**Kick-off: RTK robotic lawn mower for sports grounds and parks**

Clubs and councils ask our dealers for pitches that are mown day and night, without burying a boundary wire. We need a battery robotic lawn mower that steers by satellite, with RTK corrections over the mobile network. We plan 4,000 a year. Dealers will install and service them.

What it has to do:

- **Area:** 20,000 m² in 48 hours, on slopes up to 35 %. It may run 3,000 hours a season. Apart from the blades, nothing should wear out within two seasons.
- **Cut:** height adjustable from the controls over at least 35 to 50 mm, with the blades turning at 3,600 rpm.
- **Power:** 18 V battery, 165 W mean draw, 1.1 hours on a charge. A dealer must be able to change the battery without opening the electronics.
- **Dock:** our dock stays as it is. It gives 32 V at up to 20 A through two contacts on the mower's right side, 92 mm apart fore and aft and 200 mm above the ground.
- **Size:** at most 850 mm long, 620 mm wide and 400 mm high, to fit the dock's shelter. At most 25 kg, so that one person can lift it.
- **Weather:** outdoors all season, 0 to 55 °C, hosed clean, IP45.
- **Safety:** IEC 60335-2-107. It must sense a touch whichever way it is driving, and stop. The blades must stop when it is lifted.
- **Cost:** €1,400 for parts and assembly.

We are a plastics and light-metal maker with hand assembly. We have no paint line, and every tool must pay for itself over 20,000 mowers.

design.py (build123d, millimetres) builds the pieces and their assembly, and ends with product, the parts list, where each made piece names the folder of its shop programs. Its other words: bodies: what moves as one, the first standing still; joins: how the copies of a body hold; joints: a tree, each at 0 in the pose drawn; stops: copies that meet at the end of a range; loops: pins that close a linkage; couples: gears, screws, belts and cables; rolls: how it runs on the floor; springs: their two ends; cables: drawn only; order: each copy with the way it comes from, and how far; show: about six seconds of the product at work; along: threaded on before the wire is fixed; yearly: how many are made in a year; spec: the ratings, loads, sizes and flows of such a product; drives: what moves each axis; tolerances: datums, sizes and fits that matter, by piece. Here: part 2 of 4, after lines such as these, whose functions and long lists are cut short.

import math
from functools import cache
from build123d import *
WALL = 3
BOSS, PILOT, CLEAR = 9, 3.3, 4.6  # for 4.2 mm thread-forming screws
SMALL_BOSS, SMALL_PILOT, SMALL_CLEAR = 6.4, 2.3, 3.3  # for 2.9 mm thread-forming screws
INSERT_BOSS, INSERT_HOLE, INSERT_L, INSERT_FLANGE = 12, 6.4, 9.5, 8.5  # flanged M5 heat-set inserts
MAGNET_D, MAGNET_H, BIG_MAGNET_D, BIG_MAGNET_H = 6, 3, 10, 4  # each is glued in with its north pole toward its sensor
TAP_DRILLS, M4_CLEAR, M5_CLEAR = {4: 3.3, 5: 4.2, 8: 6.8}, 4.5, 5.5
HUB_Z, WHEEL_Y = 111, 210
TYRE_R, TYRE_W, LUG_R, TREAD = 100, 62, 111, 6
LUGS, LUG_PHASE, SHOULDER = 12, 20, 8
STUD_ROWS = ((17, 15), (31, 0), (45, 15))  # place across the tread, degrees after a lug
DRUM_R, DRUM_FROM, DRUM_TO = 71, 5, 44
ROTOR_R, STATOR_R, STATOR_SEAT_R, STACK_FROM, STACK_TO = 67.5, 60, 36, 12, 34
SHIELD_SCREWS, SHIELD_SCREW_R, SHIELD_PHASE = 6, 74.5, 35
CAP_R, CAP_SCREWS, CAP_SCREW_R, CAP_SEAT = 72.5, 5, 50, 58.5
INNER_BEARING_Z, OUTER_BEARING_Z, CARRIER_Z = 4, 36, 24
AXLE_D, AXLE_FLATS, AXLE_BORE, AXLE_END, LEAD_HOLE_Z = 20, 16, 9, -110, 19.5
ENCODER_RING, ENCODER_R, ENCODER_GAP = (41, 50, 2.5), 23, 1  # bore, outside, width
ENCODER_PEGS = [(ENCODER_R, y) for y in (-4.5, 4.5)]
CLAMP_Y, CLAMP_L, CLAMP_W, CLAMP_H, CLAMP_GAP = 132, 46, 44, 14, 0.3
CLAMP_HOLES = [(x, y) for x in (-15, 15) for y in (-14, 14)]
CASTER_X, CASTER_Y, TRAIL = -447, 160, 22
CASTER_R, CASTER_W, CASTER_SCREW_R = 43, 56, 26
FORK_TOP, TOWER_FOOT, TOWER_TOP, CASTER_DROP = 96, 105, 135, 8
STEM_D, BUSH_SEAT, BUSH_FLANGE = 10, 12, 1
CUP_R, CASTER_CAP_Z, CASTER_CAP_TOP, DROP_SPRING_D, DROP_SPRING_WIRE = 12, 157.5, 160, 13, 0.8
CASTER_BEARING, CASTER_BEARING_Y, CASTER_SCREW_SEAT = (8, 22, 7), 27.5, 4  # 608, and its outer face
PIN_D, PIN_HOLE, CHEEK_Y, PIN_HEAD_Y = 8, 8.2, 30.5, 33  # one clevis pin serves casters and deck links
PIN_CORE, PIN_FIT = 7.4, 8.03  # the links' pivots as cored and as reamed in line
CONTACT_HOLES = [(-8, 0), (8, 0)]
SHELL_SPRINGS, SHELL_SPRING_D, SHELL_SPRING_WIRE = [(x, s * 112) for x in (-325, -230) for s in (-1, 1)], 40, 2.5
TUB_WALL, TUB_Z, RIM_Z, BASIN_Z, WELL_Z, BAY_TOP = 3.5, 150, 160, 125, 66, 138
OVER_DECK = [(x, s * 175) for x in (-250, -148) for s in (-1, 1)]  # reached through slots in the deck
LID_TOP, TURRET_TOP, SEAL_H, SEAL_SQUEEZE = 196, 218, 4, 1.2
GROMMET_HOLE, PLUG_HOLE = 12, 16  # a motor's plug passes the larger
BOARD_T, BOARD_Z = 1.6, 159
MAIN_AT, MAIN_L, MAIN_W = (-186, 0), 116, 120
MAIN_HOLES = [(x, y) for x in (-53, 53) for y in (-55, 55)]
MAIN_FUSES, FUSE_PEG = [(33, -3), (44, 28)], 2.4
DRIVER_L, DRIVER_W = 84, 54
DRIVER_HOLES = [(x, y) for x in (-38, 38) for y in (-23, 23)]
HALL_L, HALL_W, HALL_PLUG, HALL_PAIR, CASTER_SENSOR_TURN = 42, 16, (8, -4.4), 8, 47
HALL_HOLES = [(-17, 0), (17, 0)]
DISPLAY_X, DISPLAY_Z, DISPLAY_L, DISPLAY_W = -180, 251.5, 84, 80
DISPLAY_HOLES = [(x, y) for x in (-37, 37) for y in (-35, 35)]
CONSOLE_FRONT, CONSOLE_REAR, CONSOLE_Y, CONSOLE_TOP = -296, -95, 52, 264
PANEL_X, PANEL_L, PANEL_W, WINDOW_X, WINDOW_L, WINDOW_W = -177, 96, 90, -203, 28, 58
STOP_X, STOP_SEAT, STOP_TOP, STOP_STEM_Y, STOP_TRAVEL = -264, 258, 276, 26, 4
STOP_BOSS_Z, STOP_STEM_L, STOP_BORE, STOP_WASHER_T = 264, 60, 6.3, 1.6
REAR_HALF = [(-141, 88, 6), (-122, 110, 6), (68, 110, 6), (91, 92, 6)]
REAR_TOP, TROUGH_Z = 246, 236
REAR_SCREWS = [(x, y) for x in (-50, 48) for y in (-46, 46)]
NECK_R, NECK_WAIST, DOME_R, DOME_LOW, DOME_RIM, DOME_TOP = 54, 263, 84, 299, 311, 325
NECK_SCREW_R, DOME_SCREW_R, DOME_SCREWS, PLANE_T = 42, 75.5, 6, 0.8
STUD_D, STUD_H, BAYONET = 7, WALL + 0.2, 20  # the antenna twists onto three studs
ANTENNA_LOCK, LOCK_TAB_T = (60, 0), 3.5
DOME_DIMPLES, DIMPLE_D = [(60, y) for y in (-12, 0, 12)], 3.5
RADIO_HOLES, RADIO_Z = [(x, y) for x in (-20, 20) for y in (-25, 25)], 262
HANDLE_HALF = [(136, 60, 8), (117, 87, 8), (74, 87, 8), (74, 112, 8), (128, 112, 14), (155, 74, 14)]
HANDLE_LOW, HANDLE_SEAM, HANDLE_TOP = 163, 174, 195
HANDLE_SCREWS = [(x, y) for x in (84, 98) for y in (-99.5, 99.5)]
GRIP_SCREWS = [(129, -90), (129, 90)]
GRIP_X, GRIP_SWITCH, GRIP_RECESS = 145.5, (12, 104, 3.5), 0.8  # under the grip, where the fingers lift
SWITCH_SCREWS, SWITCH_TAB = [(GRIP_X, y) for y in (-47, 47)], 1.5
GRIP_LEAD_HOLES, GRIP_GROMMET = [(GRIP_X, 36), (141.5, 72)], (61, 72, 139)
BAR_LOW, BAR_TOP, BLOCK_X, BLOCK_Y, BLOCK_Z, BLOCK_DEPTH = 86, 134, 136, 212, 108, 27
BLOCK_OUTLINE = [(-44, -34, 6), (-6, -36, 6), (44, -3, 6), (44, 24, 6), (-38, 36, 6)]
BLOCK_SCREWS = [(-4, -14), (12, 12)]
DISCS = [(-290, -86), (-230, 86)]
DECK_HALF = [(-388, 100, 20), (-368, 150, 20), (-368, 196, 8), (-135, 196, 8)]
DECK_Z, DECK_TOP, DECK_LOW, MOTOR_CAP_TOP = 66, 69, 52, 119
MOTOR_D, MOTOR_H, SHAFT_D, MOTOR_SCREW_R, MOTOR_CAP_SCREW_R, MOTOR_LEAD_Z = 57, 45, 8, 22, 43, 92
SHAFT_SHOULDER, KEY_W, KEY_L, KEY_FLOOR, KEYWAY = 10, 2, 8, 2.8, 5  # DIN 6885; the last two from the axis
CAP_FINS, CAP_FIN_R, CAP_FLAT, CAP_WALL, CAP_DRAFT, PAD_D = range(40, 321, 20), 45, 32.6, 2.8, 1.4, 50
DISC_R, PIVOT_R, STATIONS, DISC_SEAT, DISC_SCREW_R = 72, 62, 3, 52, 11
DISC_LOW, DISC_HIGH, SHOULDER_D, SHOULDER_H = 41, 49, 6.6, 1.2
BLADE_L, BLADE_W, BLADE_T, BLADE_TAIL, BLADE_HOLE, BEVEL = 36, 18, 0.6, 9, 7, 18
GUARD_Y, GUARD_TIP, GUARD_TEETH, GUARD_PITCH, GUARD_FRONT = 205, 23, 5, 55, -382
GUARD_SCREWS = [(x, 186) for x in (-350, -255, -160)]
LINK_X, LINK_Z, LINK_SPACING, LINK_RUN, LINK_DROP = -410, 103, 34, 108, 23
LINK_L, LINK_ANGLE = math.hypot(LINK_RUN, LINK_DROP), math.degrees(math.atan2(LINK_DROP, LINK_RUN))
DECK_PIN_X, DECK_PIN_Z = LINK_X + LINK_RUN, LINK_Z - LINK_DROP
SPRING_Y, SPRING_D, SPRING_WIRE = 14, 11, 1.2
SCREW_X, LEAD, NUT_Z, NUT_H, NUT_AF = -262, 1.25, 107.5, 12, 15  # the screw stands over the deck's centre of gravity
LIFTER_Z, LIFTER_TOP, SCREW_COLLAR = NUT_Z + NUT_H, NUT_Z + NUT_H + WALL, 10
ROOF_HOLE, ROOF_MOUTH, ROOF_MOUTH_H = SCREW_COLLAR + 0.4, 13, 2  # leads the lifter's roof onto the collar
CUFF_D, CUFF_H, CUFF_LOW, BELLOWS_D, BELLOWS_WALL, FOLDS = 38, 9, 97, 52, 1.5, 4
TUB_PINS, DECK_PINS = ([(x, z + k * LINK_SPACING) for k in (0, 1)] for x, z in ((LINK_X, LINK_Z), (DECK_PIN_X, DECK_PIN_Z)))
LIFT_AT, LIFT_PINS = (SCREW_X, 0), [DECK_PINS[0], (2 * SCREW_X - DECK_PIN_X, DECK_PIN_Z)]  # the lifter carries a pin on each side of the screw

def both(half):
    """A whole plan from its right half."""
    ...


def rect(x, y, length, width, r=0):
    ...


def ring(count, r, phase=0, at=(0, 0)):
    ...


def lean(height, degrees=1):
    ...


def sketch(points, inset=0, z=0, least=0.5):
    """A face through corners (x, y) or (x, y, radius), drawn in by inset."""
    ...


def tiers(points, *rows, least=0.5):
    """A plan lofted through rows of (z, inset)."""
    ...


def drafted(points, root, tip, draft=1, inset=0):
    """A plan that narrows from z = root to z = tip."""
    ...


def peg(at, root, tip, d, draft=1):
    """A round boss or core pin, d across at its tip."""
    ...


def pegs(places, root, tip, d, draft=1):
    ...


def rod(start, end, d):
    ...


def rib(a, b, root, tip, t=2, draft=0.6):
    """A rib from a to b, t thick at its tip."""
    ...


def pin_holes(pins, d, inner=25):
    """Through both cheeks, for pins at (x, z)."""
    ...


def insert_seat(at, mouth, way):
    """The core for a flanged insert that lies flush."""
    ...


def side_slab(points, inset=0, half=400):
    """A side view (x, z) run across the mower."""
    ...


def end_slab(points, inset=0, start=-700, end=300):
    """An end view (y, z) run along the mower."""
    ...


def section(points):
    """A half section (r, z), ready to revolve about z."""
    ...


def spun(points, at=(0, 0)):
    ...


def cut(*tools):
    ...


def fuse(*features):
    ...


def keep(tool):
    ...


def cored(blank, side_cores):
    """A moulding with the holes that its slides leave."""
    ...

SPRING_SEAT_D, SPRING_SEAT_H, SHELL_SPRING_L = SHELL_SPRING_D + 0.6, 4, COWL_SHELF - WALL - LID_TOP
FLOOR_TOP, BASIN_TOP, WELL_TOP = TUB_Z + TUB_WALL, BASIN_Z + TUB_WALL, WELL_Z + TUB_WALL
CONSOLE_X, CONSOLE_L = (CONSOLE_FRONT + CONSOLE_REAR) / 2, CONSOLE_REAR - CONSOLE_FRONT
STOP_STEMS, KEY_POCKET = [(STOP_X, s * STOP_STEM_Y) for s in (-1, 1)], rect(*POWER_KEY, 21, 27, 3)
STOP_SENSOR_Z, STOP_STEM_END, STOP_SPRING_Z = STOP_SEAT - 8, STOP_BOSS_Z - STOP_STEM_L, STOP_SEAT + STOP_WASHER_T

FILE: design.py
def make_stop_button():
    plan, low, roof = rect(STOP_X, 0, 48, 86, 14), STOP_SEAT + STOP_TRAVEL, STOP_TOP - 2.5
    with BuildPart() as piece:
        add(tiers(plan, (low, 0), (STOP_TOP - 3, 0.5), (STOP_TOP, 3.5)))
        cut(tiers(plan, (low - 1, 2.4), (STOP_TOP - 4, 3), (roof, 4.5)))
        fuse(*pegs(STOP_STEMS, roof, STOP_BOSS_Z, INSERT_BOSS), peg((STOP_X, 0), roof, low + 0.5, BIG_MAGNET_D + 3.5))
        cut(*[insert_seat(at, STOP_BOSS_Z, 1) for at in STOP_STEMS], peg((STOP_X, 0), low, low + 0.5 + BIG_MAGNET_H, BIG_MAGNET_D + 0.1, 0.6), peg((STOP_X, 0), low, roof, BIG_MAGNET_D - 1.6))
    return piece.part


def coil(d, wire, length):
    with BuildPart() as piece:
        with BuildSketch():
            Circle(d / 2)
            Circle(d / 2 - wire, mode=Mode.SUBTRACT)
        extrude(amount=length)
    return piece.part


STOP_SPRING_D, STOP_SPRING_WIRE, STOP_SPRING_L = 15, 0.9, round(STOP_TOP - 2.5 - STOP_SPRING_Z, 1)


def make_stop_spring():
    return coil(STOP_SPRING_D, STOP_SPRING_WIRE, STOP_SPRING_L)


def make_shell_spring():
    return coil(SHELL_SPRING_D, SHELL_SPRING_WIRE, SHELL_SPRING_L)


PANE, PANE_T = rect(0, 0, WINDOW_L + 6, WINDOW_W + 6, 3), 1


def make_display_window():
    with BuildPart() as piece:
        extrude(sketch(PANE), PANE_T, dir=(0, 0, 1))
    return piece.part


def rear_skin(wall):
    side = [(-160, 170), (110, 170), (110, 207), (70, REAR_TOP), (-160, REAR_TOP)]
    with BuildPart() as skin:
        add(tiers(both(REAR_HALF), (LID_TOP + 0.3 - wall, wall), (REAR_TOP - 4 - 0.4 * wall, wall + 2), (REAR_TOP - wall, 6 + 0.4 * wall), least=2))
        keep(side_slab(side, wall))
        cut(tiers(rect(40, 0, 210, 128, 8), (TROUGH_Z - wall, -0.5 * wall), (REAR_TOP + 2, -9 - 1.3 * wall)))
    return skin.part


STUDS = ring(3, NECK_SCREW_R)


def keyhole(turn):
    """A stud's washer drops through the round end, and its shank turns along the slot."""
    start, end = (ring(1, NECK_SCREW_R, turn + angle)[0] for angle in (0, BAYONET))
    middle = [(a + b) / 2 for a, b in zip(start, end)]
    slot = drafted(rect(0, 0, math.dist(start, end) + STUD_D + 0.6, STUD_D + 1.4, STUD_D / 2 + 0.5), TROUGH_Z - 4, TROUGH_Z + 1)
    return [Pos(*middle) * Rot(0, 0, turn + BAYONET / 2 + 90) * slot, peg(end, TROUGH_Z - 4, TROUGH_Z + 1, 13)]


@cache
def make_rear_cover():
    with BuildPart() as piece:
        add(rear_skin(0))
        cut(rear_skin(WALL) - pegs(REAR_SCREWS, REAR_TOP, TURRET_TOP, BOSS) - peg(ANTENNA_LOCK, TROUGH_Z, TROUGH_Z - INSERT_L - 3, INSERT_BOSS - 1))
        cut(*[tiers(rect(10, s * 88, 124, 5, 2), (REAR_TOP - 1, 0), (REAR_TOP + 1, -1)) for s in (-1, 1)])  # flutes along the shoulders
        cut(drafted(rect(CONSOLE_X, 0, CONSOLE_L + 2, 2 * CONSOLE_Y + 3, 10), 190, 250))
        cut(end_slab([(-71, 190), (71, 190), (69, 202), (-69, 202)], end=-130))  # over the console's foot
        cut(*pegs(REAR_SCREWS, TURRET_TOP - 1, TURRET_TOP + 14.5, PILOT - 0.1, 0.5), peg((0, 0), TROUGH_Z - 4, TROUGH_Z + 1, 20))
        cut(insert_seat(ANTENNA_LOCK, TROUGH_Z, -1), *[part for turn in (0, 120, 240) for part in keyhole(turn)])
    return piece.part


NECK_TOP = DOME_LOW + 3.5


def neck_skin():
    flange = DOME_LOW + 0.5
    return spun([(6, TROUGH_Z), (NECK_R - 0.7, TROUGH_Z), (NECK_R, NECK_WAIST, 6), (71, flange), (80.7, flange), (80.9, NECK_TOP), (6.9, NECK_TOP)])


def neck_body(tab_top):
    tab = [(NECK_R - 3, -7), (ANTENNA_LOCK[0] + 7, -7, 6.5), (ANTENNA_LOCK[0] + 7, 7, 6.5), (NECK_R - 3, 7)]  # for the lock screw
    with BuildPart() as piece:
        fuse(neck_skin(), tiers(tab, (TROUGH_Z, 0), (tab_top, -lean(tab_top - TROUGH_Z))))
        cut(spun([(0, TROUGH_Z + WALL), (NECK_R - 3.6, TROUGH_Z + WALL), (NECK_R - WALL, NECK_WAIST + 0.7, 4), (69, NECK_TOP), (69, NECK_TOP + 1), (0, NECK_TOP + 1)]))
        fuse(*pegs(STUDS, TROUGH_Z + WALL, TROUGH_Z + 15, BOSS), *pegs(STUDS, TROUGH_Z, TROUGH_Z - STUD_H, STUD_D), *pegs(RADIO_HOLES, TROUGH_Z + WALL, RADIO_Z, SMALL_BOSS))
        cut(peg(ANTENNA_LOCK, TROUGH_Z - 1, TROUGH_Z + LOCK_TAB_T + 1, M5_CLEAR))
        cut(*pegs(STUDS, TROUGH_Z - STUD_H - 1, TROUGH_Z + 12.5, PILOT - 0.1, 0.5), *pegs(RADIO_HOLES, RADIO_Z + 1, TROUGH_Z + 5, SMALL_PILOT - 0.3, 0.5))
        cut(*pegs(ring(DOME_SCREWS, DOME_SCREW_R), DOME_LOW, NECK_TOP + 1, SMALL_CLEAR))
    return piece.part


def make_antenna_neck():
    return neck_body(TROUGH_Z + LOCK_TAB_T)


def dome(wall):
    rim = DOME_RIM - 0.8 * wall
    with BuildSketch(Plane.XZ) as half:
        with BuildLine():
            Polyline((0, DOME_TOP - wall), (0, DOME_LOW - wall), (DOME_R - wall, DOME_LOW - wall), (DOME_R - 0.4 - wall, rim))
            TangentArc((0, DOME_TOP - wall), (DOME_R - 0.4 - wall, rim), tangent=(1, 0))
        make_face()
        fillet(half.vertices().filter_by(lambda v: v.X > 1).sort_by(Axis.Y)[-1], 4 - wall)
    return Solid.revolve(half.sketch.face(), 360, Axis.Z)


def dimple(at):
    """Marks an indicator light."""
    floor = DOME_TOP - (DOME_TOP - DOME_RIM) * (math.hypot(*at) / DOME_R) ** 2 - 0.7
    return peg(at, floor + 3, floor, DIMPLE_D, 10)


def make_antenna_cap():
    screws, seat = ring(DOME_SCREWS, DOME_SCREW_R), NECK_TOP + PLANE_T
    with BuildPart() as piece:
        add(dome(0))
        cut(dome(2.5) - pegs(screws, DOME_TOP, seat, SMALL_BOSS))
        cut(*pegs(screws, seat - 1, seat + 6.8, SMALL_PILOT - 0.1, 0.5))
        cut(*[dimple(at) for at in DOME_DIMPLES])
    return piece.part


PLANE_R, PLANE_HOLE, PLANE_LEAD, PLANE_LEAD_D = 80.5, 3.4, (-42, 0), 8


def make_ground_plane():
    with BuildPart() as piece:
        with BuildSketch():
            Circle(PLANE_R)
            with PolarLocations(DOME_SCREW_R, DOME_SCREWS):
                Circle(PLANE_HOLE / 2, mode=Mode.SUBTRACT)
            with Locations(PLANE_LEAD):
                Circle(PLANE_LEAD_D / 2, mode=Mode.SUBTRACT)
        extrude(amount=PLANE_T)
    return piece.part


HANDLE_PLAN = [(x, -y, r) for x, y, r in reversed(HANDLE_HALF)] + HANDLE_HALF


def make_handle():
    screws = HANDLE_SCREWS + GRIP_SCREWS
    with BuildPart() as piece:
        add(tiers(HANDLE_PLAN, (HANDLE_SEAM, 0), (HANDLE_TOP - 2.5, 0.5), (HANDLE_TOP, 3)))
        cut(tiers(HANDLE_PLAN, (HANDLE_SEAM - 1, 2.8), (HANDLE_TOP - WALL, 3.6)))
        fuse(*pegs(screws, HANDLE_TOP - WALL, HANDLE_SEAM, BOSS))
        cut(*pegs(screws, HANDLE_SEAM - 1, HANDLE_TOP - WALL, PILOT - 0.1, 0.5))
    return piece.part


def make_handle_base():
    with BuildPart() as piece:
        add(tiers(HANDLE_PLAN, (HANDLE_SEAM, 0), (HANDLE_LOW + 2, 0.3), (HANDLE_LOW, 2.3)))
        cut(tiers(HANDLE_PLAN, (HANDLE_SEAM + 1, 2.8), (HANDLE_LOW + WALL, 3.4)))
        fuse(*pegs(HANDLE_SCREWS + GRIP_SCREWS, HANDLE_LOW + WALL, HANDLE_SEAM, BOSS + 0.4), *pegs(SWITCH_SCREWS, HANDLE_LOW + WALL, HANDLE_SEAM, SMALL_BOSS))
        cut(*pegs(SWITCH_SCREWS, HANDLE_LOW - 1, HANDLE_SEAM - 1, SMALL_PILOT - 0.1, 0.5))
        cut(*pegs(HANDLE_SCREWS + GRIP_SCREWS, HANDLE_LOW - 1, HANDLE_SEAM + 1, CLEAR), *pegs(GRIP_LEAD_HOLES, HANDLE_LOW - 1, HANDLE_LOW + WALL + 1, 6))
        cut(drafted(rect(GRIP_X, 0, GRIP_SWITCH[0] + 0.6, GRIP_SWITCH[1] + 0.6, 2), HANDLE_LOW - 1, HANDLE_LOW + GRIP_RECESS, 2))
    return piece.part


def bar_side_cores():
    return [rod((BLOCK_X - 8, s * (BLOCK_Y + y), BLOCK_Z + z), (BLOCK_X + 2, s * (BLOCK_Y + y), BLOCK_Z + z), CLEAR) for y, z in BLOCK_SCREWS for s in (-1, 1)]


@cache
def rear_bar_blank():
    plan = both([(88, 54, 6), (74, 68, 6), (74, 114, 8), (118, 186, 5), (BLOCK_X - 1, 186), (BLOCK_X - 1, 160, 8), (107, 108, 12)])  # set back for the cover's screws
    towers = [rect(91, s * 99.5, 28.6, 17, 8) for s in (-1, 1)]
    horns = [[(104, s * 146, 2), (122, s * 146, 2), (129, s * 160, 2), (112, s * 160, 2)] for s in (-1, 1)]
    with BuildPart() as piece:
        add(drafted(plan, BAR_LOW, BAR_TOP))
        fuse(*[drafted(t, BAR_TOP, TUB_Z, 2) for t in towers], *[tiers(h, (BAR_TOP, 0), (150, 0.5), (157, 3.5), least=1) for h in horns])
        cut(drafted(plan, BAR_LOW - 1, BAR_TOP - WALL, inset=WALL), *[drafted(t, BAR_TOP - 4, TUB_Z - WALL, 2, WALL - 0.2) for t in towers])
        cut(*[drafted(h, BAR_TOP - 4, 152, 2, WALL) for h in horns])
        fuse(*[rib((x, s * y), (105, s * y), BAR_TOP - WALL, BAR_LOW + 8, 1.8) for x, y in ((90, 25), (76, 78)) for s in (-1, 1)])
        for s in (-1, 1):  # plates that carry the blocks
            outline = [(s * 183.6, BAR_LOW), (s * 222, BAR_LOW), (s * 250, 105), (s * 249.5, 128), (s * 184.4, BAR_TOP + 4)]
            add(end_slab(outline) & side_slab([(BLOCK_X - 4.2, BAR_LOW), (BLOCK_X, BAR_LOW), (BLOCK_X - 0.5, 140), (BLOCK_X - 3.6, 140)]))
            add(drafted([(120, s * 184), (BLOCK_X - 2, s * 184), (BLOCK_X - 2, s * 221), (131, s * 221)], BAR_LOW, BAR_LOW + 3.4))
        cut(*pegs(HANDLE_SCREWS, TUB_Z - 4, TUB_Z + 1, CLEAR))
    return piece.part


def make_rear_bar():
    return cored(rear_bar_blank(), bar_side_cores())


def make_rear_block_right():
    """Drawn lying on its rim: x to the mower's right, y up, z rearward."""
    with BuildPart() as piece:
        add(tiers(BLOCK_OUTLINE, (0, 0), (BLOCK_DEPTH - 8, 0.6), (BLOCK_DEPTH, 6), least=2))
        cut(tiers(BLOCK_OUTLINE, (-1, WALL), (BLOCK_DEPTH - 9, WALL + 0.6), (BLOCK_DEPTH - WALL, 7.6), least=1))
        fuse(*pegs(BLOCK_SCREWS, BLOCK_DEPTH - WALL, 0, BOSS))
        cut(*pegs(BLOCK_SCREWS, -1, BLOCK_DEPTH - WALL, PILOT - 0.2, 0.5))
    return piece.part


def make_rear_block_left():
    with BuildPart() as piece:
        add(mirror(make_rear_block_right(), Plane.YZ, mode=Mode.PRIVATE))
    return piece.part


# ---- Drive wheel with its hub motor

SHIELD_BOLTS = ring(SHIELD_SCREWS, SHIELD_SCREW_R, SHIELD_PHASE)
CAP_BOLTS = ring(CAP_SCREWS, CAP_SCREW_R)
LIP_TOP, EAR_TOP, TYRE_STRETCH = DRUM_TO + 4, DRUM_FROM + 16, 1.5
GLUE = 0.015  # a side, for retaining compound


def spin(shapes, count, phase=0):
    return [s.rotate(Axis.Z, phase + 360 * k / count) for k in range(count) for s in shapes]


def lug(*rows):
    """A shoulder lug through rows of (z, root radius, tip radius, half width at the root, half width at the tip)."""
    return Solid.make_loft([Wire.make_polygon([(a, -u, z), (b, -v, z), (b, v, z), (a, u, z)]) for z, a, b, u, v in rows], ruled=True)


@cache
def make_tyre():
    inside, wall_z = TYRE_R - TREAD, TYRE_W - 5
    with BuildPart() as piece:
        revolve(section([(inside + 0.5, 0), (TYRE_R, 0, 4), (TYRE_R, TYRE_W, SHOULDER), (CAP_R + 0.6, TYRE_W), (CAP_R + 0.3, LIP_TOP), (65, LIP_TOP), (65.2, DRUM_TO), (DRUM_R - TYRE_STRETCH, DRUM_TO), (DRUM_R - TYRE_STRETCH + 0.66, 6), (75.2, 6), (77, wall_z), (inside - 0.5, wall_z, 3)]), Axis.Z)
        fuse(*spin([rib((75, 0), (inside + 1, 0), wall_z + 1, 8, 3)], LUGS, LUG_PHASE))
        outer = lug((48, 97, LUG_R - 1, 5.6, 3.8), (TYRE_W - SHOULDER, 97, LUG_R, 7.2, 4.8)), lug((TYRE_W - SHOULDER, 97, LUG_R, 7.2, 4.8), (wall_z + 1, 97, LUG_R - 0.1, 7.1, 4.7))
        face = lug((wall_z + 1, 81, LUG_R - 0.1, 9.85, 4.7), (TYRE_W + 1.5, 82, LUG_R - 0.6, 9.2, 4.4))
        inner = lug((0.5, 96, LUG_R - 0.6, 6.9, 4.4), (SHOULDER, 96, LUG_R, 7.4, 4.8), (14, 96, LUG_R - 1, 5.8, 3.8))
        fuse(*spin([outer[0].fuse(outer[1], face), inner], LUGS, LUG_PHASE))
        for z, after in STUD_ROWS:
            fuse(*spin([Solid.make_cone(7.2, 3.4, LUG_R - 99, Plane((99, 0, z), z_dir=(1, 0, 0), x_dir=(0, 0, 1)))], LUGS, LUG_PHASE + after))
        cut(*pegs(SHIELD_BOLTS, 4, EAR_TOP + 0.5, 9.3, 2))  # keyed on the drum's ears
    return piece.part


def make_hub_cover():
    face, dish, boss_top, seat = TYRE_W - 1, TYRE_W - 6, TYRE_W + 2.5, CAP_SEAT + 2.7
    plate = rect(-37, 0, 58, 20, 4)
    with BuildPart() as piece:
        revolve(section([(0, dish), (47, dish, 2), (53, face, 2), (CAP_R - 0.3, face, 0.8), (CAP_R, LIP_TOP), (CAP_R - 2.4, LIP_TOP), (CAP_R - 2.8, face - 2.5), (54, face - 2.5), (48, dish - 2.5), (0, dish - 2.5)]), Axis.Z)
        fuse(*[spun([(0, dish - 1), (12.6, dish - 1), (11.6, boss_top, 1), (0, boss_top)], at) & spun([(0, dish - 1), (49.5, dish - 1), (54.5, face - 1), (70, face - 1), (70, 70), (0, 70)]) for at in CAP_BOLTS])
        add(drafted(plate, dish - 1, TYRE_W + 1, 4) & spun([(0, dish - 1), (49.5, dish - 1), (54.5, face - 1), (70, face - 1), (70, 70), (0, 70)]))
        cut(*pegs(CAP_BOLTS, dish - 3, CAP_SEAT, 18, 3), drafted(plate, dish - 3, TYRE_W - 1.5, 4, 2.3))
        cut(*pegs(CAP_BOLTS, boss_top + 1, seat, 10.2), *pegs(CAP_BOLTS, seat + 1, dish, 5.4))
    return piece.part


OUTER_BEARING, INNER_BEARING = (15, 32, 9), (17, 35, 10)  # 6002 and 6003: bore, outside, width
AXLE_TOP, CIRCLIP_Z = OUTER_BEARING_Z + OUTER_BEARING[2], INNER_BEARING_Z + INNER_BEARING[2]
SHIELD_TAP, CAP_TAP = (4, 10, 13), (5, 11, 14)  # thread, its depth, depth of the tap drill
STOCK = 0.5  # left on the castings where they are machined


def drum_seats():
    """The bored seats of the rotor and of the outer bearing, each from its mouth."""
    r, mouth = OUTER_BEARING[1] / 2 + GLUE, OUTER_BEARING_Z - 1
    return [(ROTOR_R + 0.5, DRUM_FROM), (ROTOR_R, DRUM_FROM + 0.9), (ROTOR_R, STACK_TO), (66, STACK_TO)], [(r + 0.4, mouth), (r, mouth + 0.6), (r, AXLE_TOP), (13, AXLE_TOP)]


def drum_body(stock):
    bore, pocket = drum_seats()
    if stock:
        bore = [(ROTOR_R - 0.25, DRUM_FROM - stock), (ROTOR_R - 0.9, STACK_TO - stock), (66.02, STACK_TO - stock)]
        pocket = [(pocket[1][0] - 0.3, pocket[0][1]), (pocket[1][0] - 0.7, AXLE_TOP - stock), (13.02, AXLE_TOP - stock)]
    outside = [(0, AXLE_TOP + 5), (19, AXLE_TOP + 5, 2), (20, DRUM_TO, 1), (DRUM_R, DRUM_TO, 1), (DRUM_R + 0.7, DRUM_FROM - stock)]
    with BuildPart() as piece:
        revolve(section(outside + bore + [(65.7, DRUM_TO - 3.5, 1), (20.2, DRUM_TO - 3.5, 1), (19.9, pocket[0][1])] + pocket + [(12.92, AXLE_TOP + 1.5), (0, AXLE_TOP + 1.5)]), Axis.Z)
        fuse(*pegs(SHIELD_BOLTS, DRUM_FROM - stock, EAR_TOP, 8.6, 1.5), *pegs(CAP_BOLTS, DRUM_TO, CAP_SEAT, 10, 2))
        cut(*pegs(CAP_BOLTS, CAP_SEAT + 1, CAP_SEAT - CAP_TAP[2] + 1, 3.1, 1.8))
    return piece.part


def make_motor_drum():
    with BuildPart() as piece:
        add(drum_body(0))
        cut(*[tapped(at, DRUM_FROM, 1, *SHIELD_TAP) for at in SHIELD_BOLTS], *[tapped(at, CAP_SEAT, -1, *CAP_TAP) for at in CAP_BOLTS])
    return piece.part

def tapped(at, mouth, way, d, thread, depth):
    """A blind tapped hole with its tap drill's point."""
    core = TAP_DRILLS[d] / 2
    return spun([(0, mouth - way), (d / 2, mouth - way), (d / 2, mouth + way * thread), (core, mouth + way * thread), (core, mouth + way * depth), (0, mouth + way * (depth + 0.6 * core))], at)


SEAL_SIZE, SEAL_Z, SPIGOT_TOP, RING_GROOVE = (20, 30, 7), -5, 11, (6.8, 9.45, 66)


def shield_seats():
    """The turned spigot, bearing seat and seal seat, each from its mouth."""
    r, seat, seal = ROTOR_R - 0.03, INNER_BEARING[1] / 2 + GLUE, SEAL_SIZE[1] / 2
    spigot = [(r - 0.4, SPIGOT_TOP), (r, SPIGOT_TOP - 0.6), (r, DRUM_FROM)]
    bearing = [(seat + 0.4, CIRCLIP_Z), (seat, CIRCLIP_Z - 0.4), (seat, INNER_BEARING_Z), (14, INNER_BEARING_Z), (14, SEAL_Z + SEAL_SIZE[2])]
    return spigot, bearing, [(seal + 0.4, SEAL_Z - 1), (seal, SEAL_Z - 0.4), (seal, SEAL_Z + SEAL_SIZE[2])]


def encoder_pilot():
    """Turned with the bearing's seat; it centres the encoder ring."""
    r, low = ENCODER_RING[0] / 2 - GLUE, CIRCLIP_Z - ENCODER_RING[2]
    return [(r - 0.3, CIRCLIP_Z), (r, CIRCLIP_Z - 0.3), (r, low)]


def shield_body(stock):
    (spigot, bearing, seal), (low, high, root), pilot = shield_seats(), RING_GROOVE, encoder_pilot()
    hub = [(21.8, pilot[2][1]), *pilot[::-1]]
    r, seat_r, seal_r = spigot[1][0], bearing[1][0], seal[1][0]
    spigot[2:2] = [(r, high), (root, high), (root, low), (r, low)]
    if stock:
        spigot = [(r + 0.3, SPIGOT_TOP), (r + 0.6, DRUM_FROM + stock)]
        bearing = [(seat_r - 0.25, CIRCLIP_Z), (seat_r - 0.65, INNER_BEARING_Z + stock), (13.5, INNER_BEARING_Z + stock), (13.42, seal[2][1] - stock)]
        hub = [(21.8, pilot[2][1] + stock), (pilot[2][0] + 0.5, pilot[2][1] + stock), (pilot[2][0] + 0.3, CIRCLIP_Z)]
        seal = [(seal_r - 0.25, seal[0][1]), (seal_r - 0.6, seal[2][1] - stock)]
    with BuildPart() as piece:
        outside = [(19, SEAL_Z - 1), (19.5, 1, 1), (DRUM_R + 0.55, 1), (DRUM_R + 0.7, DRUM_FROM + stock)]
        revolve(section(outside + spigot[::-1] + [(63, SPIGOT_TOP), (62.6, 4, 1), (22.1, 4, 1)] + hub + bearing + seal[::-1]), Axis.Z)
        fuse(*pegs(SHIELD_BOLTS, DRUM_FROM + stock, 1, 9.2, 2))
        fuse(*spin([rib((21, 0), (63, 0), 4, 6, 2, 3)], SHIELD_SCREWS, SHIELD_PHASE))
    return piece.part


def make_end_shield():
    with BuildPart() as piece:
        add(shield_body(0))
        cut(*pegs(SHIELD_BOLTS, 0, DRUM_FROM + 1, M4_CLEAR, 0))
    return piece.part


CARRIER_BORE, CARRIER_TOP, CARRIER_FLANGE_R, CARRIER_FLANGE_TOP = 16, 33, 38, 39


def carrier_seats():
    """The turned seat of the stator, up to its flange, and the bore."""
    r, bore = STATOR_SEAT_R - GLUE, CARRIER_BORE / 2
    return [(r - 0.4, STACK_FROM), (r, STACK_FROM + 0.6), (r, STACK_TO)], [(bore + 0.3, CARRIER_Z), (bore, CARRIER_Z + 0.3), (bore, CARRIER_TOP)]


def carrier_body(stock):
    r, (seat, bore) = STATOR_SEAT_R, carrier_seats()
    if stock:
        seat, bore = [(r + 0.3, STACK_FROM), (r + 0.7, STACK_TO - stock)], [(bore[1][0] - 0.3, CARRIER_Z), (bore[1][0] - 0.7, CARRIER_TOP)]
    flange = [(CARRIER_FLANGE_R, STACK_TO - stock), (CARRIER_FLANGE_R - 0.1, CARRIER_FLANGE_TOP), (r - 2, CARRIER_FLANGE_TOP), (r - 2.4, CARRIER_TOP, 1)]
    with BuildPart() as piece:
        revolve(section([(r - 3, STACK_FROM)] + seat + flange + bore[::-1] + [(13, CARRIER_Z), (13.3, CARRIER_TOP - 4, 1), (r - 3.7, CARRIER_TOP - 4, 1)]), Axis.Z)
        cut(*pegs(ring(4, 23, 45), CARRIER_TOP - 5, CARRIER_TOP + 1, 10, 3), *pegs(ENCODER_PEGS, CARRIER_TOP + 1, CARRIER_TOP - 4.5, 3, 3))
    return piece.part


def make_stator_carrier():
    return carrier_body(0)


FLAT_FROM, FLAT_TO = CLAMP_Y - WHEEL_Y - CLAMP_L / 2 - 0.2, CLAMP_Y - WHEEL_Y + CLAMP_L / 2 + 0.2
CARRIER_SEAT_D, LEAD_HOLE_D = CARRIER_BORE + 0.02, 7.5  # the seat is a light press that centres the stator carrier
KNURL_PITCH, KNURL_FROM, KNURL_TO = 0.5, CARRIER_Z + 1, CARRIER_Z + 5  # a straight knurl on that seat, DIN 82 RAA, cuts its own splines in the carrier and takes the torque
CHIP_GROOVE_D = 15.2  # ahead of the knurl: it gives the teeth a sharp end and holds their chips
AXLE_GROOVE_D, STEM_GROOVE_D, CIRCLIP_W = 16.2, 9.6, 1.1  # DIN 471


def groove(d, z, width):
    return spun([(d / 2, z), (d, z), (d, z + width), (d / 2, z + width)])


def axle_outline():
    """From the outer end: outer bearing, stator carrier (a plain land, then the knurl), inner bearing, seal."""
    outer, carrier, inner, r = OUTER_BEARING[0] / 2, CARRIER_SEAT_D / 2, INNER_BEARING[0] / 2, AXLE_D / 2
    shoulder = OUTER_BEARING_Z - 0.5  # the outer bearing floats
    steps = [(outer, AXLE_TOP, shoulder, 0.5), (carrier, shoulder, CARRIER_Z, 0.2), (inner, CARRIER_Z, INNER_BEARING_Z, 0.2), (r, INNER_BEARING_Z, AXLE_END + 0.5, 0.4)]
    return [p for a, top, low, lead in steps for p in ((a - lead, top), (a, top - lead), (a, low))] + [(r - 0.5, AXLE_END)]


def make_wheel_axle():
    with BuildPart() as piece:
        revolve(section(axle_outline() + [(AXLE_BORE / 2, AXLE_END), (AXLE_BORE / 2, AXLE_TOP)]), Axis.Z)
        cut(groove(AXLE_GROOVE_D, CIRCLIP_Z, CIRCLIP_W), groove(CHIP_GROOVE_D, KNURL_TO, CIRCLIP_W))
        with Locations(*[(0, s * (AXLE_FLATS / 2 + 2), (FLAT_FROM + FLAT_TO) / 2) for s in (-1, 1)]):
            Box(AXLE_D, 4, FLAT_TO - FLAT_FROM, mode=Mode.SUBTRACT)
        cut(rod((0, 0, LEAD_HOLE_Z), (0, AXLE_D, LEAD_HOLE_Z), LEAD_HOLE_D))
    return piece.part


def clamp_section():
    """Across the axle, from the joint face of the two halves."""
    w, depth = CLAMP_W / 2, AXLE_FLATS / 2
    return [(-w, CLAMP_GAP), (-10.1, CLAMP_GAP), (-10.1, 5), (-7.1, depth), (7.1, depth), (10.1, 5), (10.1, CLAMP_GAP), (w, CLAMP_GAP), (w, CLAMP_H), (-w, CLAMP_H)]


def make_axle_clamp():
    with BuildPart() as piece:
        extrude(Plane.XZ * sketch(clamp_section()), CLAMP_L / 2, both=True)
        with Locations(*CLAMP_HOLES):
            Hole(M5_CLEAR / 2)
    return piece.part


# ---- Casters, drawn about the swivel axis

STEM_SPIGOT, STEM_COLLAR, STEM_LOW = 10, TOWER_FOOT - BUSH_FLANGE, FORK_TOP - 8
STEM_CLIP = TOWER_TOP + BUSH_FLANGE + CASTER_DROP
STEM_TOP, FORK_BORE = STEM_CLIP + 6.8, STEM_SPIGOT - 0.08
DROP_SPRING_Z, DROP_SPRING_L = STEM_CLIP + 2, CASTER_CAP_Z - STEM_CLIP - 2  # on the circlip and its washer


def fork_side_cores():
    return [rod((TRAIL, s * 26, CASTER_R), (TRAIL, s * 36, CASTER_R), PIN_HOLE) for s in (-1, 1)]


def fork_blank(bore, draft):
    side = [(-13, FORK_TOP + 10), (-14.5, 74), (TRAIL - 7, CASTER_R - 9, 9), (TRAIL + 10, CASTER_R - 9, 9), (TRAIL + 11, 60), (16, FORK_TOP + 10)]
    with BuildPart() as piece:
        add(end_slab([(-32.8, 30), (32.8, 30), (32.1, FORK_TOP, 20), (-32.1, FORK_TOP, 20)]))
        cut(end_slab([(-28.9, 29), (28.9, 29), (28.2, FORK_TOP - 4, 16), (-28.2, FORK_TOP - 4, 16)]))
        keep(side_slab(side))
        fuse(peg((0, 0), FORK_TOP, STEM_COLLAR - 3, 18, 2), peg((0, 0), FORK_TOP - 4, STEM_LOW, 17, 2))
        cut(peg((0, 0), STEM_LOW - 1, STEM_COLLAR, bore, draft))
    return piece.part


def make_caster_fork():
    return cored(fork_blank(FORK_BORE, 0), fork_side_cores())


def stem_outline():
    """From the top: journal, collar, and the knurled spigot that is pressed into the fork."""
    r, s = STEM_D / 2 - 0.05, STEM_SPIGOT / 2
    return [(r - 0.5, STEM_TOP), (r, STEM_TOP - 0.5), (r, STEM_COLLAR), (7.5, STEM_COLLAR), (7.5, STEM_COLLAR - 3), (s, STEM_COLLAR - 3), (s, STEM_LOW + 0.5), (s - 0.5, STEM_LOW)]


def make_caster_stem():
    with BuildPart() as piece:
        revolve(section([(0, STEM_TOP), *stem_outline(), (0, STEM_LOW)]), Axis.Z)
        cut(groove(STEM_GROOVE_D, STEM_CLIP, CIRCLIP_W))
    return piece.part


def ball(wall):
    r, side = CASTER_R - wall, CASTER_W / 2 - wall
    with BuildSketch(Plane.XZ) as half:
        with BuildLine():
            Polyline((r - 13 + 0.5 * wall, side), (0, side), (0, 0), (r, 0))
            TangentArc((r, 0), (r - 13 + 0.5 * wall, side), tangent=(-0.02, 1))
        make_face()
        fillet(half.vertices().group_by(Axis.Y)[-1].sort_by(Axis.X)[-1], 8 - wall)
    return Solid.revolve(half.sketch.face(), 360, Axis.Z)


def make_caster_half():
    """Two halves make the ball; each holds a bearing, takes one screw and lets one through, and spigots into the other."""
    side, through, boss = CASTER_W / 2, (0, -CASTER_SCREW_R), (0, CASTER_SCREW_R)
    r, floor = CASTER_BEARING[1] / 2 - 0.045, CASTER_BEARING_Y - CASTER_BEARING[2]
    bore = [(0, -1), (r + 0.4, -1), (r + 0.1, floor - 2.6), (r - 1.5, floor - 2.6), (r - 1.55, floor), (r, floor), (r, floor + 2.9), (r + 0.045, side - 0.5), (r + 1.5, side + 1), (0, side + 1)]
    with BuildPart() as room:
        add(ball(WALL))
        cut(peg((0, 0), side, 0, 2 * r + 5.4), peg(through, side, 0, 11), peg(boss, side, 0, SMALL_BOSS + 0.6))
        cut(*[part for turn in (0, 50, 130) for part in spin([rib((r + 1, 0), (CASTER_R, 0), side, 3, 1.6)], 2, turn)])
    with BuildPart() as piece:
        add(ball(0))
        cut(room.part)
        fuse(peg(boss, 0, -1.5, 5.2, 2))
        cut(spun(bore), peg(through, side + 1, CASTER_SCREW_SEAT, 6.4), peg(through, -1, 1.7, 5.25, 2), peg(through, CASTER_SCREW_SEAT + 1, -1, SMALL_CLEAR), peg(boss, -2, side - 4, SMALL_PILOT - 0.3, 0.5))
    return piece.part


def make_caster_cap():
    """Shuts the stem's cup, seats the drop spring and carries the lift sensor."""
    with BuildPart() as piece:
        fuse(peg((0, 0), CASTER_CAP_Z, CASTER_CAP_TOP, 2 * CUP_R + 4, 2), drafted(rect(0, 0, HALL_L + 2, 12, 5), CASTER_CAP_Z, CASTER_CAP_TOP, 2))
        add(spun([(CUP_R - 2.4, CASTER_CAP_Z), (CUP_R - 0.15, CASTER_CAP_Z), (CUP_R - 0.3, FLOOR_TOP - 3), (CUP_R - 2.25, FLOOR_TOP - 3)]))
        fuse(*spin([rib((DROP_SPRING_D / 2 + 0.3, 0), (CUP_R - 1.5, 0), CASTER_CAP_Z, CASTER_CAP_Z - 2.5, 1.6)], 4, 45))
        cut(*pegs(HALL_HOLES, CASTER_CAP_Z - 1, CASTER_CAP_TOP + 1, SMALL_CLEAR))
    return piece.part


def make_drop_spring():
    return coil(DROP_SPRING_D, DROP_SPRING_WIRE, DROP_SPRING_L)


PIN_GROOVE, PIN_L = 2 * PIN_HEAD_Y, 2 * PIN_HEAD_Y + 3.5
PIN_GROOVE_D, PIN_GROOVE_W = 7, 0.95  # DIN 6799


def make_clevis_pin():
    with BuildPart() as piece:
        revolve(section(pin_outline()), Axis.Z)
        cut(groove(PIN_GROOVE_D, -PIN_GROOVE - PIN_GROOVE_W, PIN_GROOVE_W))
    return piece.part


def pin_outline():
    r = PIN_D / 2 - 0.02
    return [(0, 2.5), (5.6, 2.5), (6, 2.1), (6, 0), (r, 0), (r, 0.6 - PIN_L), (r - 0.5, -PIN_L), (0, -PIN_L)]


# ---- Cutting deck

DECK_PLAN = both(DECK_HALF)
GUARD_BOLTS = [(x, s * y) for x, y in GUARD_SCREWS for s in (-1, 1)]
MOTOR_BOLTS = [at for middle in DISCS for at in ring(4, MOTOR_SCREW_R, 45, middle)]
MOTOR_CAP_TURNS = (-20, 160)
MOTOR_CAP_BOLTS = [at for middle, turn in zip(DISCS, MOTOR_CAP_TURNS) for at in ring(3, MOTOR_CAP_SCREW_R, 60 + turn, middle)]
SPIGOT_R, FACE_RING, FACE_GROOVE = 33, 51, 1.15  # O-rings seal the cap and the motor's face


def deck_side_cores():
    return pin_holes(DECK_PINS, PIN_CORE) + pin_holes(LIFT_PINS[1:], PIN_HOLE)


@cache
def deck_blank():
    with BuildPart() as piece:
        add(drafted(DECK_PLAN, DECK_LOW, DECK_TOP, 2))
        cut(drafted(DECK_PLAN, DECK_LOW - 1, DECK_Z, 2, WALL))
        fuse(*pegs(GUARD_BOLTS, DECK_Z, DECK_LOW + 0.5, BOSS))
        fuse(*[spun([(29.6, DECK_TOP), (SPIGOT_R, DECK_TOP), (SPIGOT_R - 0.1, DECK_TOP + 6), (30, DECK_TOP + 6)], at) for at in DISCS])
        fuse(*[spun([(7, DECK_Z), (10, DECK_Z), (9.6, DECK_Z - 4), (7.4, DECK_Z - 4)], at) for at in DISCS])  # labyrinth lips
        for s in (-1, 1):  # cheeks for the links
            add(drafted(rect(DECK_PIN_X + 2, s * CHEEK_Y, 28, 4.6), DECK_TOP, DECK_PIN_Z + LINK_SPACING + 9, 0.6))
            add(side_slab([(-290, DECK_TOP), (-228, DECK_TOP), (-228, DECK_TOP + 12), (-290, DECK_TOP + 42)]) & rib((-295, s * CHEEK_Y), (-225, s * CHEEK_Y), DECK_TOP - 1, DECK_TOP + 45, 1.8))
            add(drafted(rect(LIFT_PINS[1][0], s * CHEEK_Y, 18, 4.4), DECK_TOP, DECK_PIN_Z + 9, 0.6))
            fuse(*[rib((SCREW_X + k * 20, s * 3.3), (SCREW_X + k * 32, s * 3.3), DECK_TOP, DECK_TOP + 5) for k in (-1, 1)])  # keep the lifter from turning
        fuse(*[rib((x, -172), (x, 172), DECK_TOP, DECK_TOP + 10, 2.2) for x in (-352, -168)], *[rib((-352, y), (-168, y), DECK_TOP, DECK_TOP + 6, 2.2) for y in (-150, 150)])
        cut(side_slab([(-360, DECK_TOP + 2), (-344, DECK_TOP + 2), (-344, 90), (-360, 90)]) & end_slab([(-34, DECK_TOP + 2), (34, DECK_TOP + 2), (40, 90), (-40, 90)]))
        cut(*pegs(DISCS, DECK_Z - 1, DECK_TOP + 1, 12), *pegs(MOTOR_BOLTS, DECK_Z - 1, DECK_TOP + 1, 4.5), *pegs(MOTOR_CAP_BOLTS, DECK_Z - 1, DECK_TOP + 1, CLEAR))
        cut(*pegs(GUARD_BOLTS, DECK_TOP + 1, DECK_LOW + 2.5, PILOT - 0.1, 0.5))
        cut(*[drafted(rect(x + 1, y, 15, 9, 4), DECK_Z - 1, DECK_TOP + 1) for x, y in OVER_DECK])
        cut(*[spun(rect(FACE_RING / 2 + 1, DECK_TOP, 2.05, 2 * FACE_GROOVE), at) for at in DISCS])
    return piece.part


def make_deck():
    return cored(deck_blank(), deck_side_cores() + pin_holes(DECK_PINS, PIN_FIT))


CAP_BOSSES, CAP_ROOF, MOTOR_CAP_TAP = ring(3, MOTOR_CAP_SCREW_R, 60), MOTOR_CAP_TOP - 2.5, (4, 10.5, 13)


def cap_side_core():
    return rod((CAP_FLAT - 4, 0, MOTOR_LEAD_Z), (CAP_FLAT + 6, 0, MOTOR_LEAD_Z), PLUG_HOLE)


def beyond_flat(x, low):
    """All that lies outside a face of the grommet's flat wall, from a ledge up."""
    return side_slab([(x + lean(MOTOR_LEAD_Z - low, CAP_DRAFT), low), (60, low), (60, MOTOR_LEAD_Z + 40), (x - lean(40, CAP_DRAFT), MOTOR_LEAD_Z + 40)], half=16)


@cache
def motor_cap_blank():
    """The motor's heat sink: a pad leads the heat from the motor's back into its roof."""
    r, inside, slope = SPIGOT_R + 1.55, SPIGOT_R + 0.25, lean(CAP_ROOF - DECK_TOP, CAP_DRAFT)
    outside = [(0, DECK_TOP), (r + 2.5, DECK_TOP), (r + 2.35, DECK_TOP + 4), (inside + 2.7, DECK_TOP + 6), (inside + 2.7 - slope, MOTOR_CAP_TOP, 4), (0, MOTOR_CAP_TOP)]
    room = [(0, DECK_TOP - 1), (r + 0.08, DECK_TOP - 1), (r - 0.08, DECK_TOP + 2.6), (inside, DECK_TOP + 2.6), (inside - slope, CAP_ROOF, 1.5), (0, CAP_ROOF)]  # with a rebate for the O-ring
    with BuildPart() as piece:
        revolve(section(outside), Axis.Z)
        cut(beyond_flat(CAP_FLAT + CAP_WALL / 2, DECK_TOP + 11))
        fuse(*[rib((inside, 0), (CAP_FIN_R, 0), DECK_TOP, MOTOR_CAP_TOP - 6, 1.6, 0.8).rotate(Axis.Z, turn) for turn in CAP_FINS])
        fuse(*pegs(CAP_BOSSES, DECK_TOP, DECK_TOP + 17, BOSS - 0.4, 1.5), peg((0, 0), MOTOR_CAP_TOP, MOTOR_CAP_TOP + BIG_MAGNET_H, BIG_MAGNET_D + 4, 3))
        add(drafted(rect(r + 1.4, 0, 3, 12), DECK_TOP, DECK_TOP + 3.8, 0.8))  # takes the gate
        cut(spun(room) - beyond_flat(CAP_FLAT - CAP_WALL / 2, DECK_TOP + 8.5))
        add(spun([(PAD_D / 2 + 0.1, CAP_ROOF), (PAD_D / 2 + 2.3, CAP_ROOF), (PAD_D / 2 + 2, CAP_ROOF - 1.8), (PAD_D / 2 + 0.3, CAP_ROOF - 1.8)]))  # rim round the pad
        cut(*pegs(CAP_BOSSES, DECK_TOP - 1, DECK_TOP + 7.5, 2.5, 2.5), peg((0, 0), MOTOR_CAP_TOP + 5, MOTOR_CAP_TOP, BIG_MAGNET_D + 0.1, 3))
    return piece.part


def make_motor_cap():
    return cored(motor_cap_blank(), [cap_side_core(), *[tapped(at, DECK_TOP, 1, *MOTOR_CAP_TAP) for at in CAP_BOSSES]])


def make_side_guard_right():
    rear, top = GUARD_FRONT + (GUARD_TEETH - 1) * GUARD_PITCH + 31, DECK_TOP + WALL
    side = [(GUARD_FRONT - 2, 50), (GUARD_FRONT + 14, top + 2), (rear - 3, top + 2)]
    for k in reversed(range(GUARD_TEETH)):
        x = GUARD_FRONT + k * GUARD_PITCH
        side += [(x + 31.5, 44), (x + 28.5, GUARD_TIP, 2), (x + 13, GUARD_TIP, 2), (x, 44)][: 4 if k else 3]
    with BuildPart() as piece:
        add(end_slab([(180, DECK_TOP), (180.2, top), (GUARD_Y - 1.5, top, 5), (GUARD_Y + 1, 15), (GUARD_Y - 2, 15), (GUARD_Y - 4.4, DECK_TOP, 2)]))
        keep(side_slab(side))
        cut(*pegs(GUARD_SCREWS, top + 1, DECK_TOP - 1, CLEAR))
    return piece.part


def make_side_guard_left():
    with BuildPart() as piece:
        add(mirror(make_side_guard_right(), Plane.XZ, mode=Mode.PRIVATE))
    return piece.part


LINK_HALF_W = 28


def link_holes(d):
    return pin_holes([(0, 0), (LINK_L, 0)], d, 15)


@cache
def link_blank():
    """Lies along x from its fixed pin; the mould parts at z = 0."""
    middle = LINK_L / 2

    def both_ways(plan, high):
        return tiers(plan, (-high, lean(high, 1.5)), (0, 0), (high, lean(high, 1.5)))

    with BuildPart() as piece:
        for s in (-1, 1):
            fuse(*[Solid.extrude(Plane.XZ.offset(-s * 21) * sketch(eye(x, 7.5)), (0, s * (LINK_HALF_W - 21), 0)) & both_ways(rect(x, s * 24.5, 20, 6.8), 8) for x in (0, LINK_L)])
            add(both_ways(rect(middle, s * 24.5, LINK_L - 10, 4), 6))
        add(both_ways(rect(middle, 0, 24, 47), 1.6))
        fuse(*[both_ways(rect(middle + x, 0, 3.4, 48), 4.5) for x in (-12, 12)])
    return piece.part


def eye(x, r):
    """A link's eye in side view, widest at the parting."""
    return [(x + r + 0.2, 0), (x + r, r, 6), (x - r, r, 6), (x - r - 0.2, 0), (x - r, -r, 6), (x + r, -r, 6)]


def make_deck_link():
    return cored(link_blank(), link_holes(PIN_FIT))


SPRING_SPAN = math.hypot(LINK_RUN, LINK_SPACING + LINK_DROP)
DECK_SPRING_L = round(SPRING_SPAN - PIN_D, 1)


def make_deck_spring():
    return coil(SPRING_D, SPRING_WIRE, DECK_SPRING_L)


def hexagon(across):
    return ring(6, across / math.sqrt(3), 0, LIFT_AT)


def nut_body(thread_hole, draft, hole_top):
    with BuildPart() as piece:
        add(drafted(hexagon(NUT_AF), NUT_Z, LIFTER_Z, 0.5))
        cut(peg(LIFT_AT, NUT_Z - 1, hole_top, thread_hole, draft))
    return piece.part


def make_lift_nut():
    return nut_body(8, 0, LIFTER_Z + 1)


def lifter_side_cores():
    """The slots that the deck's pins run in as the links swing."""
    return [Plane.XZ * drafted(rect(x, z, PIN_D + 6.5, PIN_HOLE + 0.1, 1), -4, 4, 0.5) for x, z in LIFT_PINS]


@cache
def lifter_blank():
    """A closed tube over the nut, which it keeps from turning. It hangs on the nut by its roof, and rises with the deck."""
    foot, plate, r, top = DECK_TOP + 0.4, CUFF_LOW - WALL, CUFF_D / 2, CUFF_LOW + CUFF_H
    cuff = [(r + 2, plate), (r + 1.95, CUFF_LOW), (r + 0.1, CUFF_LOW), (r, top), (r - 2.4, top), (r - 2.6, CUFF_LOW)]
    with BuildPart() as piece:
        add(spun([(0, foot), (11.2, foot), (11.5, plate), *cuff, (11.3, CUFF_LOW), (11, LIFTER_TOP), (0, LIFTER_TOP)], LIFT_AT))
        add(drafted(rect(*LIFT_AT, LIFT_PINS[1][0] - LIFT_PINS[0][0] + 23, 4), plate, foot, 0.6))
        cut(tiers(hexagon(NUT_AF + 0.3), (LIFTER_Z, 0), (foot - 1, -lean(LIFTER_Z - foot + 1, 0.5))), peg(LIFT_AT, LIFTER_Z - 1, LIFTER_TOP + 1, ROOF_HOLE, 0.5))
        cut(spun([(0, LIFTER_TOP - ROOF_MOUTH_H), (ROOF_HOLE / 2, LIFTER_TOP - ROOF_MOUTH_H), (ROOF_MOUTH / 2, LIFTER_TOP), (0, LIFTER_TOP)], LIFT_AT))
    return piece.part


def make_deck_lifter():
    return cored(lifter_blank(), lifter_side_cores())


DISC_BOLTS, PIVOTS = ring(3, DISC_SCREW_R, 60), ring(STATIONS, PIVOT_R)
HUB_PILOT, HUB_R, HUB_TOP, HUB_LOW = 12, 16, DISC_SEAT + 9, DISC_SEAT - 2.5
SHAFT_END, KEY_Z, END_THREAD, WASHER_T = HUB_LOW + 0.5, HUB_LOW + 2, 10, 1  # a screw and washer draw the hub against the shaft's shoulder


def make_cutting_disc():
    low = DISC_LOW + 1
    with BuildPart() as piece:
        revolve(section([(HUB_PILOT / 2 + 0.05, DISC_SEAT), (20, DISC_SEAT, 4), (31, low + WALL, 3), (DISC_R - 2.6, low + WALL), (DISC_R - 2.3, DISC_HIGH - 1), (DISC_R - 0.3, DISC_HIGH - 1), (DISC_R, low), (29.5, low, 5), (18.6, DISC_SEAT - WALL, 2), (HUB_PILOT / 2 + 0.11, DISC_SEAT - WALL)]), Axis.Z)
        fuse(*pegs(PIVOTS, low + WALL, DISC_HIGH, 10, 2), *pegs(PIVOTS, low, DISC_LOW, 10, 5), *spin([rib((26.5, 0), (DISC_R - 1.5, 0), low + WALL, DISC_HIGH - 1.5)], 2 * STATIONS, 30))
        cut(*pegs(PIVOTS, DISC_HIGH + 1, DISC_LOW - 1, 4.1, 0.5), *pegs(DISC_BOLTS, DISC_SEAT + 1, DISC_SEAT - 4, 4.4))
    return piece.part


def hub_outline():
    """From the pilot to the top."""
    pilot = HUB_PILOT / 2
    return [(pilot - 0.4, HUB_LOW), (pilot, HUB_LOW + 0.4), (pilot, DISC_SEAT), (HUB_R - 0.4, DISC_SEAT), (HUB_R, DISC_SEAT + 0.4), (HUB_R, HUB_TOP)]


def make_disc_hub():
    r = SHAFT_D / 2
    with BuildPart() as piece:
        revolve(section([(r, HUB_LOW), *hub_outline(), (r + 0.4, HUB_TOP), (r, HUB_TOP - 0.4)]), Axis.Z)
        cut(*pegs(DISC_BOLTS, HUB_LOW, HUB_TOP, 4, 0))
        extrude(sketch(rect(KEYWAY / 2, 0, KEYWAY, KEY_W), z=HUB_LOW), HUB_TOP - HUB_LOW, dir=(0, 0, 1), mode=Mode.SUBTRACT)
    return piece.part


def blade_outline():
    tip, w = BLADE_L - BLADE_TAIL, BLADE_W / 2
    return [(-BLADE_TAIL, -5, 1), (0, -w, 1), (tip, -w, 0.5), (tip, w, 0.5), (0, w, 1), (-BLADE_TAIL, 5, 1)]


def make_blade():
    run, w = BLADE_T / math.tan(math.radians(BEVEL)), BLADE_W / 2
    with BuildPart() as piece:
        extrude(sketch(blade_outline()), BLADE_T, dir=(0, 0, 1))
        Hole(BLADE_HOLE / 2)
        cut(*[end_slab([(s * w, 0), (s * (w - 2 * run), 2 * BLADE_T), (s * (w + 1), 2 * BLADE_T), (s * (w + 1), 0)], start=-20, end=40) for s in (-1, 1)])
    return piece.part


BLADE_SCREW_L, SCREW_CROWN, SOCKET_AF, SOCKET_DEPTH, FIXING_H, FIXING_AF = 12.5, -SHOULDER_H - 2.8, 3, 2.2, 3.3, 11


def blade_screw_head():
    """From the shoulder, which seats on z = 0."""
    return [(SHOULDER_D / 2, 0), (SHOULDER_D / 2, -SHOULDER_H), (5, -SHOULDER_H), (5, SCREW_CROWN + 0.4), (4.6, SCREW_CROWN), (0, SCREW_CROWN)]


def make_blade_screw():
    with BuildPart() as piece:
        revolve(section([(0, BLADE_SCREW_L), (1.6, BLADE_SCREW_L), (2, BLADE_SCREW_L - 0.4), (2, 0), *blade_screw_head()]), Axis.Z)
        with BuildSketch(Plane.XY.offset(SCREW_CROWN)):
            RegularPolygon(SOCKET_AF / 2, 6, major_radius=False)
        extrude(amount=SOCKET_DEPTH, mode=Mode.SUBTRACT)
    return piece.part


def make_fixing_disc():
    with BuildPart() as piece:
        Cylinder(SHOULDER_D / 2, SHOULDER_H, align=(Align.CENTER, Align.CENTER, Align.MIN))
        with BuildSketch(Plane.XY.offset(SHOULDER_H)):
            RegularPolygon(FIXING_AF / 2, 6, major_radius=False)
        extrude(amount=FIXING_H)
        Hole(2)
    return piece.part


STRIP_T, STRIP_W, STRIP_IN, STRIP_OUT, STRIP_LEG, STRIP_BEND = 1, 32, -8, 30, 9, 2


def make_charging_strip():
    """Lies on z = 0 with its screws on the x axis, and turns down at its outer end."""
    bend = STRIP_OUT - STRIP_T
    with BuildPart() as piece:
        extrude(Plane.YZ * sketch([(STRIP_IN, 0), (bend, 0, STRIP_BEND), (bend, -STRIP_LEG), (STRIP_OUT, -STRIP_LEG), (STRIP_OUT, STRIP_T, STRIP_BEND + STRIP_T), (STRIP_IN, STRIP_T)]), STRIP_W / 2, both=True)
        with Locations(*CONTACT_HOLES):
            Hole(M4_CLEAR / 2)
    return piece.part


def bare_board(length, width, holes):
    with BuildPart() as piece:
        with BuildSketch():
            Rectangle(length, width)
            with Locations(*holes):
                Circle(1.6, mode=Mode.SUBTRACT)
        extrude(amount=BOARD_T)
    return piece.part


def make_main_board():
    with BuildPart() as piece:
        add(bare_board(MAIN_L, MAIN_W, MAIN_HOLES))
        with Locations(*MAIN_FUSES):
            Hole(FUSE_PEG / 2)
    return piece.part


def make_driver_board():
    return bare_board(DRIVER_L, DRIVER_W, DRIVER_HOLES)


def make_display_board():
    return bare_board(DISPLAY_L, DISPLAY_W, DISPLAY_HOLES)


def make_hall_board():
    return bare_board(HALL_L, HALL_W, HALL_HOLES)


# ---- Bought parts, to their catalogue sizes


def turned(outline):
    with BuildPart() as piece:
        revolve(section(outline), Axis.Z)
    return piece.part


def tube(bore, outside, low, high):
    return turned([(bore / 2, low), (outside / 2, low), (outside / 2, high), (bore / 2, high)])


def make_screw(d, length, head, high, crown, key=0, point=0):
    """A screw with a hexagon socket, or with a cross recess if key is 0."""
    tip = [(0, -length), (0.1 * d, -length), (d / 2, point - length)] if point else [(0, -length), (0.39 * d, -length), (d / 2, 0.12 * d - length)]
    with BuildPart() as piece:
        revolve(section(tip + [(d / 2, 0), (head / 2, 0), (head / 2, crown[0]), (crown[1] / 2, high), (0, high)]), Axis.Z)
        with BuildSketch(Plane.XY.offset(high)):
            if key:
                RegularPolygon(key / 2, 6, major_radius=False)
            else:
                Rectangle(d, d / 5)
                Rectangle(d / 5, d)
        extrude(amount=-0.55 * high, mode=Mode.SUBTRACT)
    return piece.part


@cache
def make_tapping_screw(d, length):
    return make_screw(d, length, round(1.9 * d, 1), 0.83 * d, (0.48 * d, 1.24 * d), point=0.8 * d)


def make_nut_m4():
    with BuildPart() as piece:
        with BuildSketch():
            RegularPolygon(3.5, 6, major_radius=False)
        extrude(amount=3.2)
        Cylinder(3.3, 5, align=(Align.CENTER, Align.CENTER, Align.MIN))
        Hole(2)
    return piece.part


def make_hub_key(width=KEY_W):
    """Round ended, sunk in the shaft."""
    with BuildPart() as piece:
        with BuildSketch(Plane.YZ.offset(KEY_FLOOR)):
            with Locations((0, KEY_Z + KEY_L / 2)):
                SlotOverall(KEY_L, width, rotation=90)
        extrude(amount=KEY_W)
    return piece.part


def make_clip(groove, outside, thickness, gap):
    with BuildPart() as piece:
        with BuildSketch():
            Circle(outside / 2)
            Circle(groove / 2, mode=Mode.SUBTRACT)
            Rectangle(outside, gap, align=(Align.MIN, Align.CENTER), mode=Mode.SUBTRACT)
        extrude(amount=thickness)
    return piece.part


def make_o_ring(bore, cord):
    """Drawn round, in the middle of the gap that squeezes it."""
    with BuildPart() as piece:
        Torus((bore + cord) / 2, cord / 2)
    return piece.part


def bearing_rings(bore, outside, width):
    a, b, parting = bore / 2, outside / 2, (bore + 0.32 * (outside - bore)) / 2
    inner = [(a, 0.3), (a + 0.3, 0), (parting, 0), (parting, width), (a + 0.3, width), (a, width - 0.3)]
    return turned(inner), turned([(b, 0.3), (b - 0.3, 0), (parting + 0.05, 0), (parting + 0.05, width), (b - 0.3, width), (b, width - 0.3)])
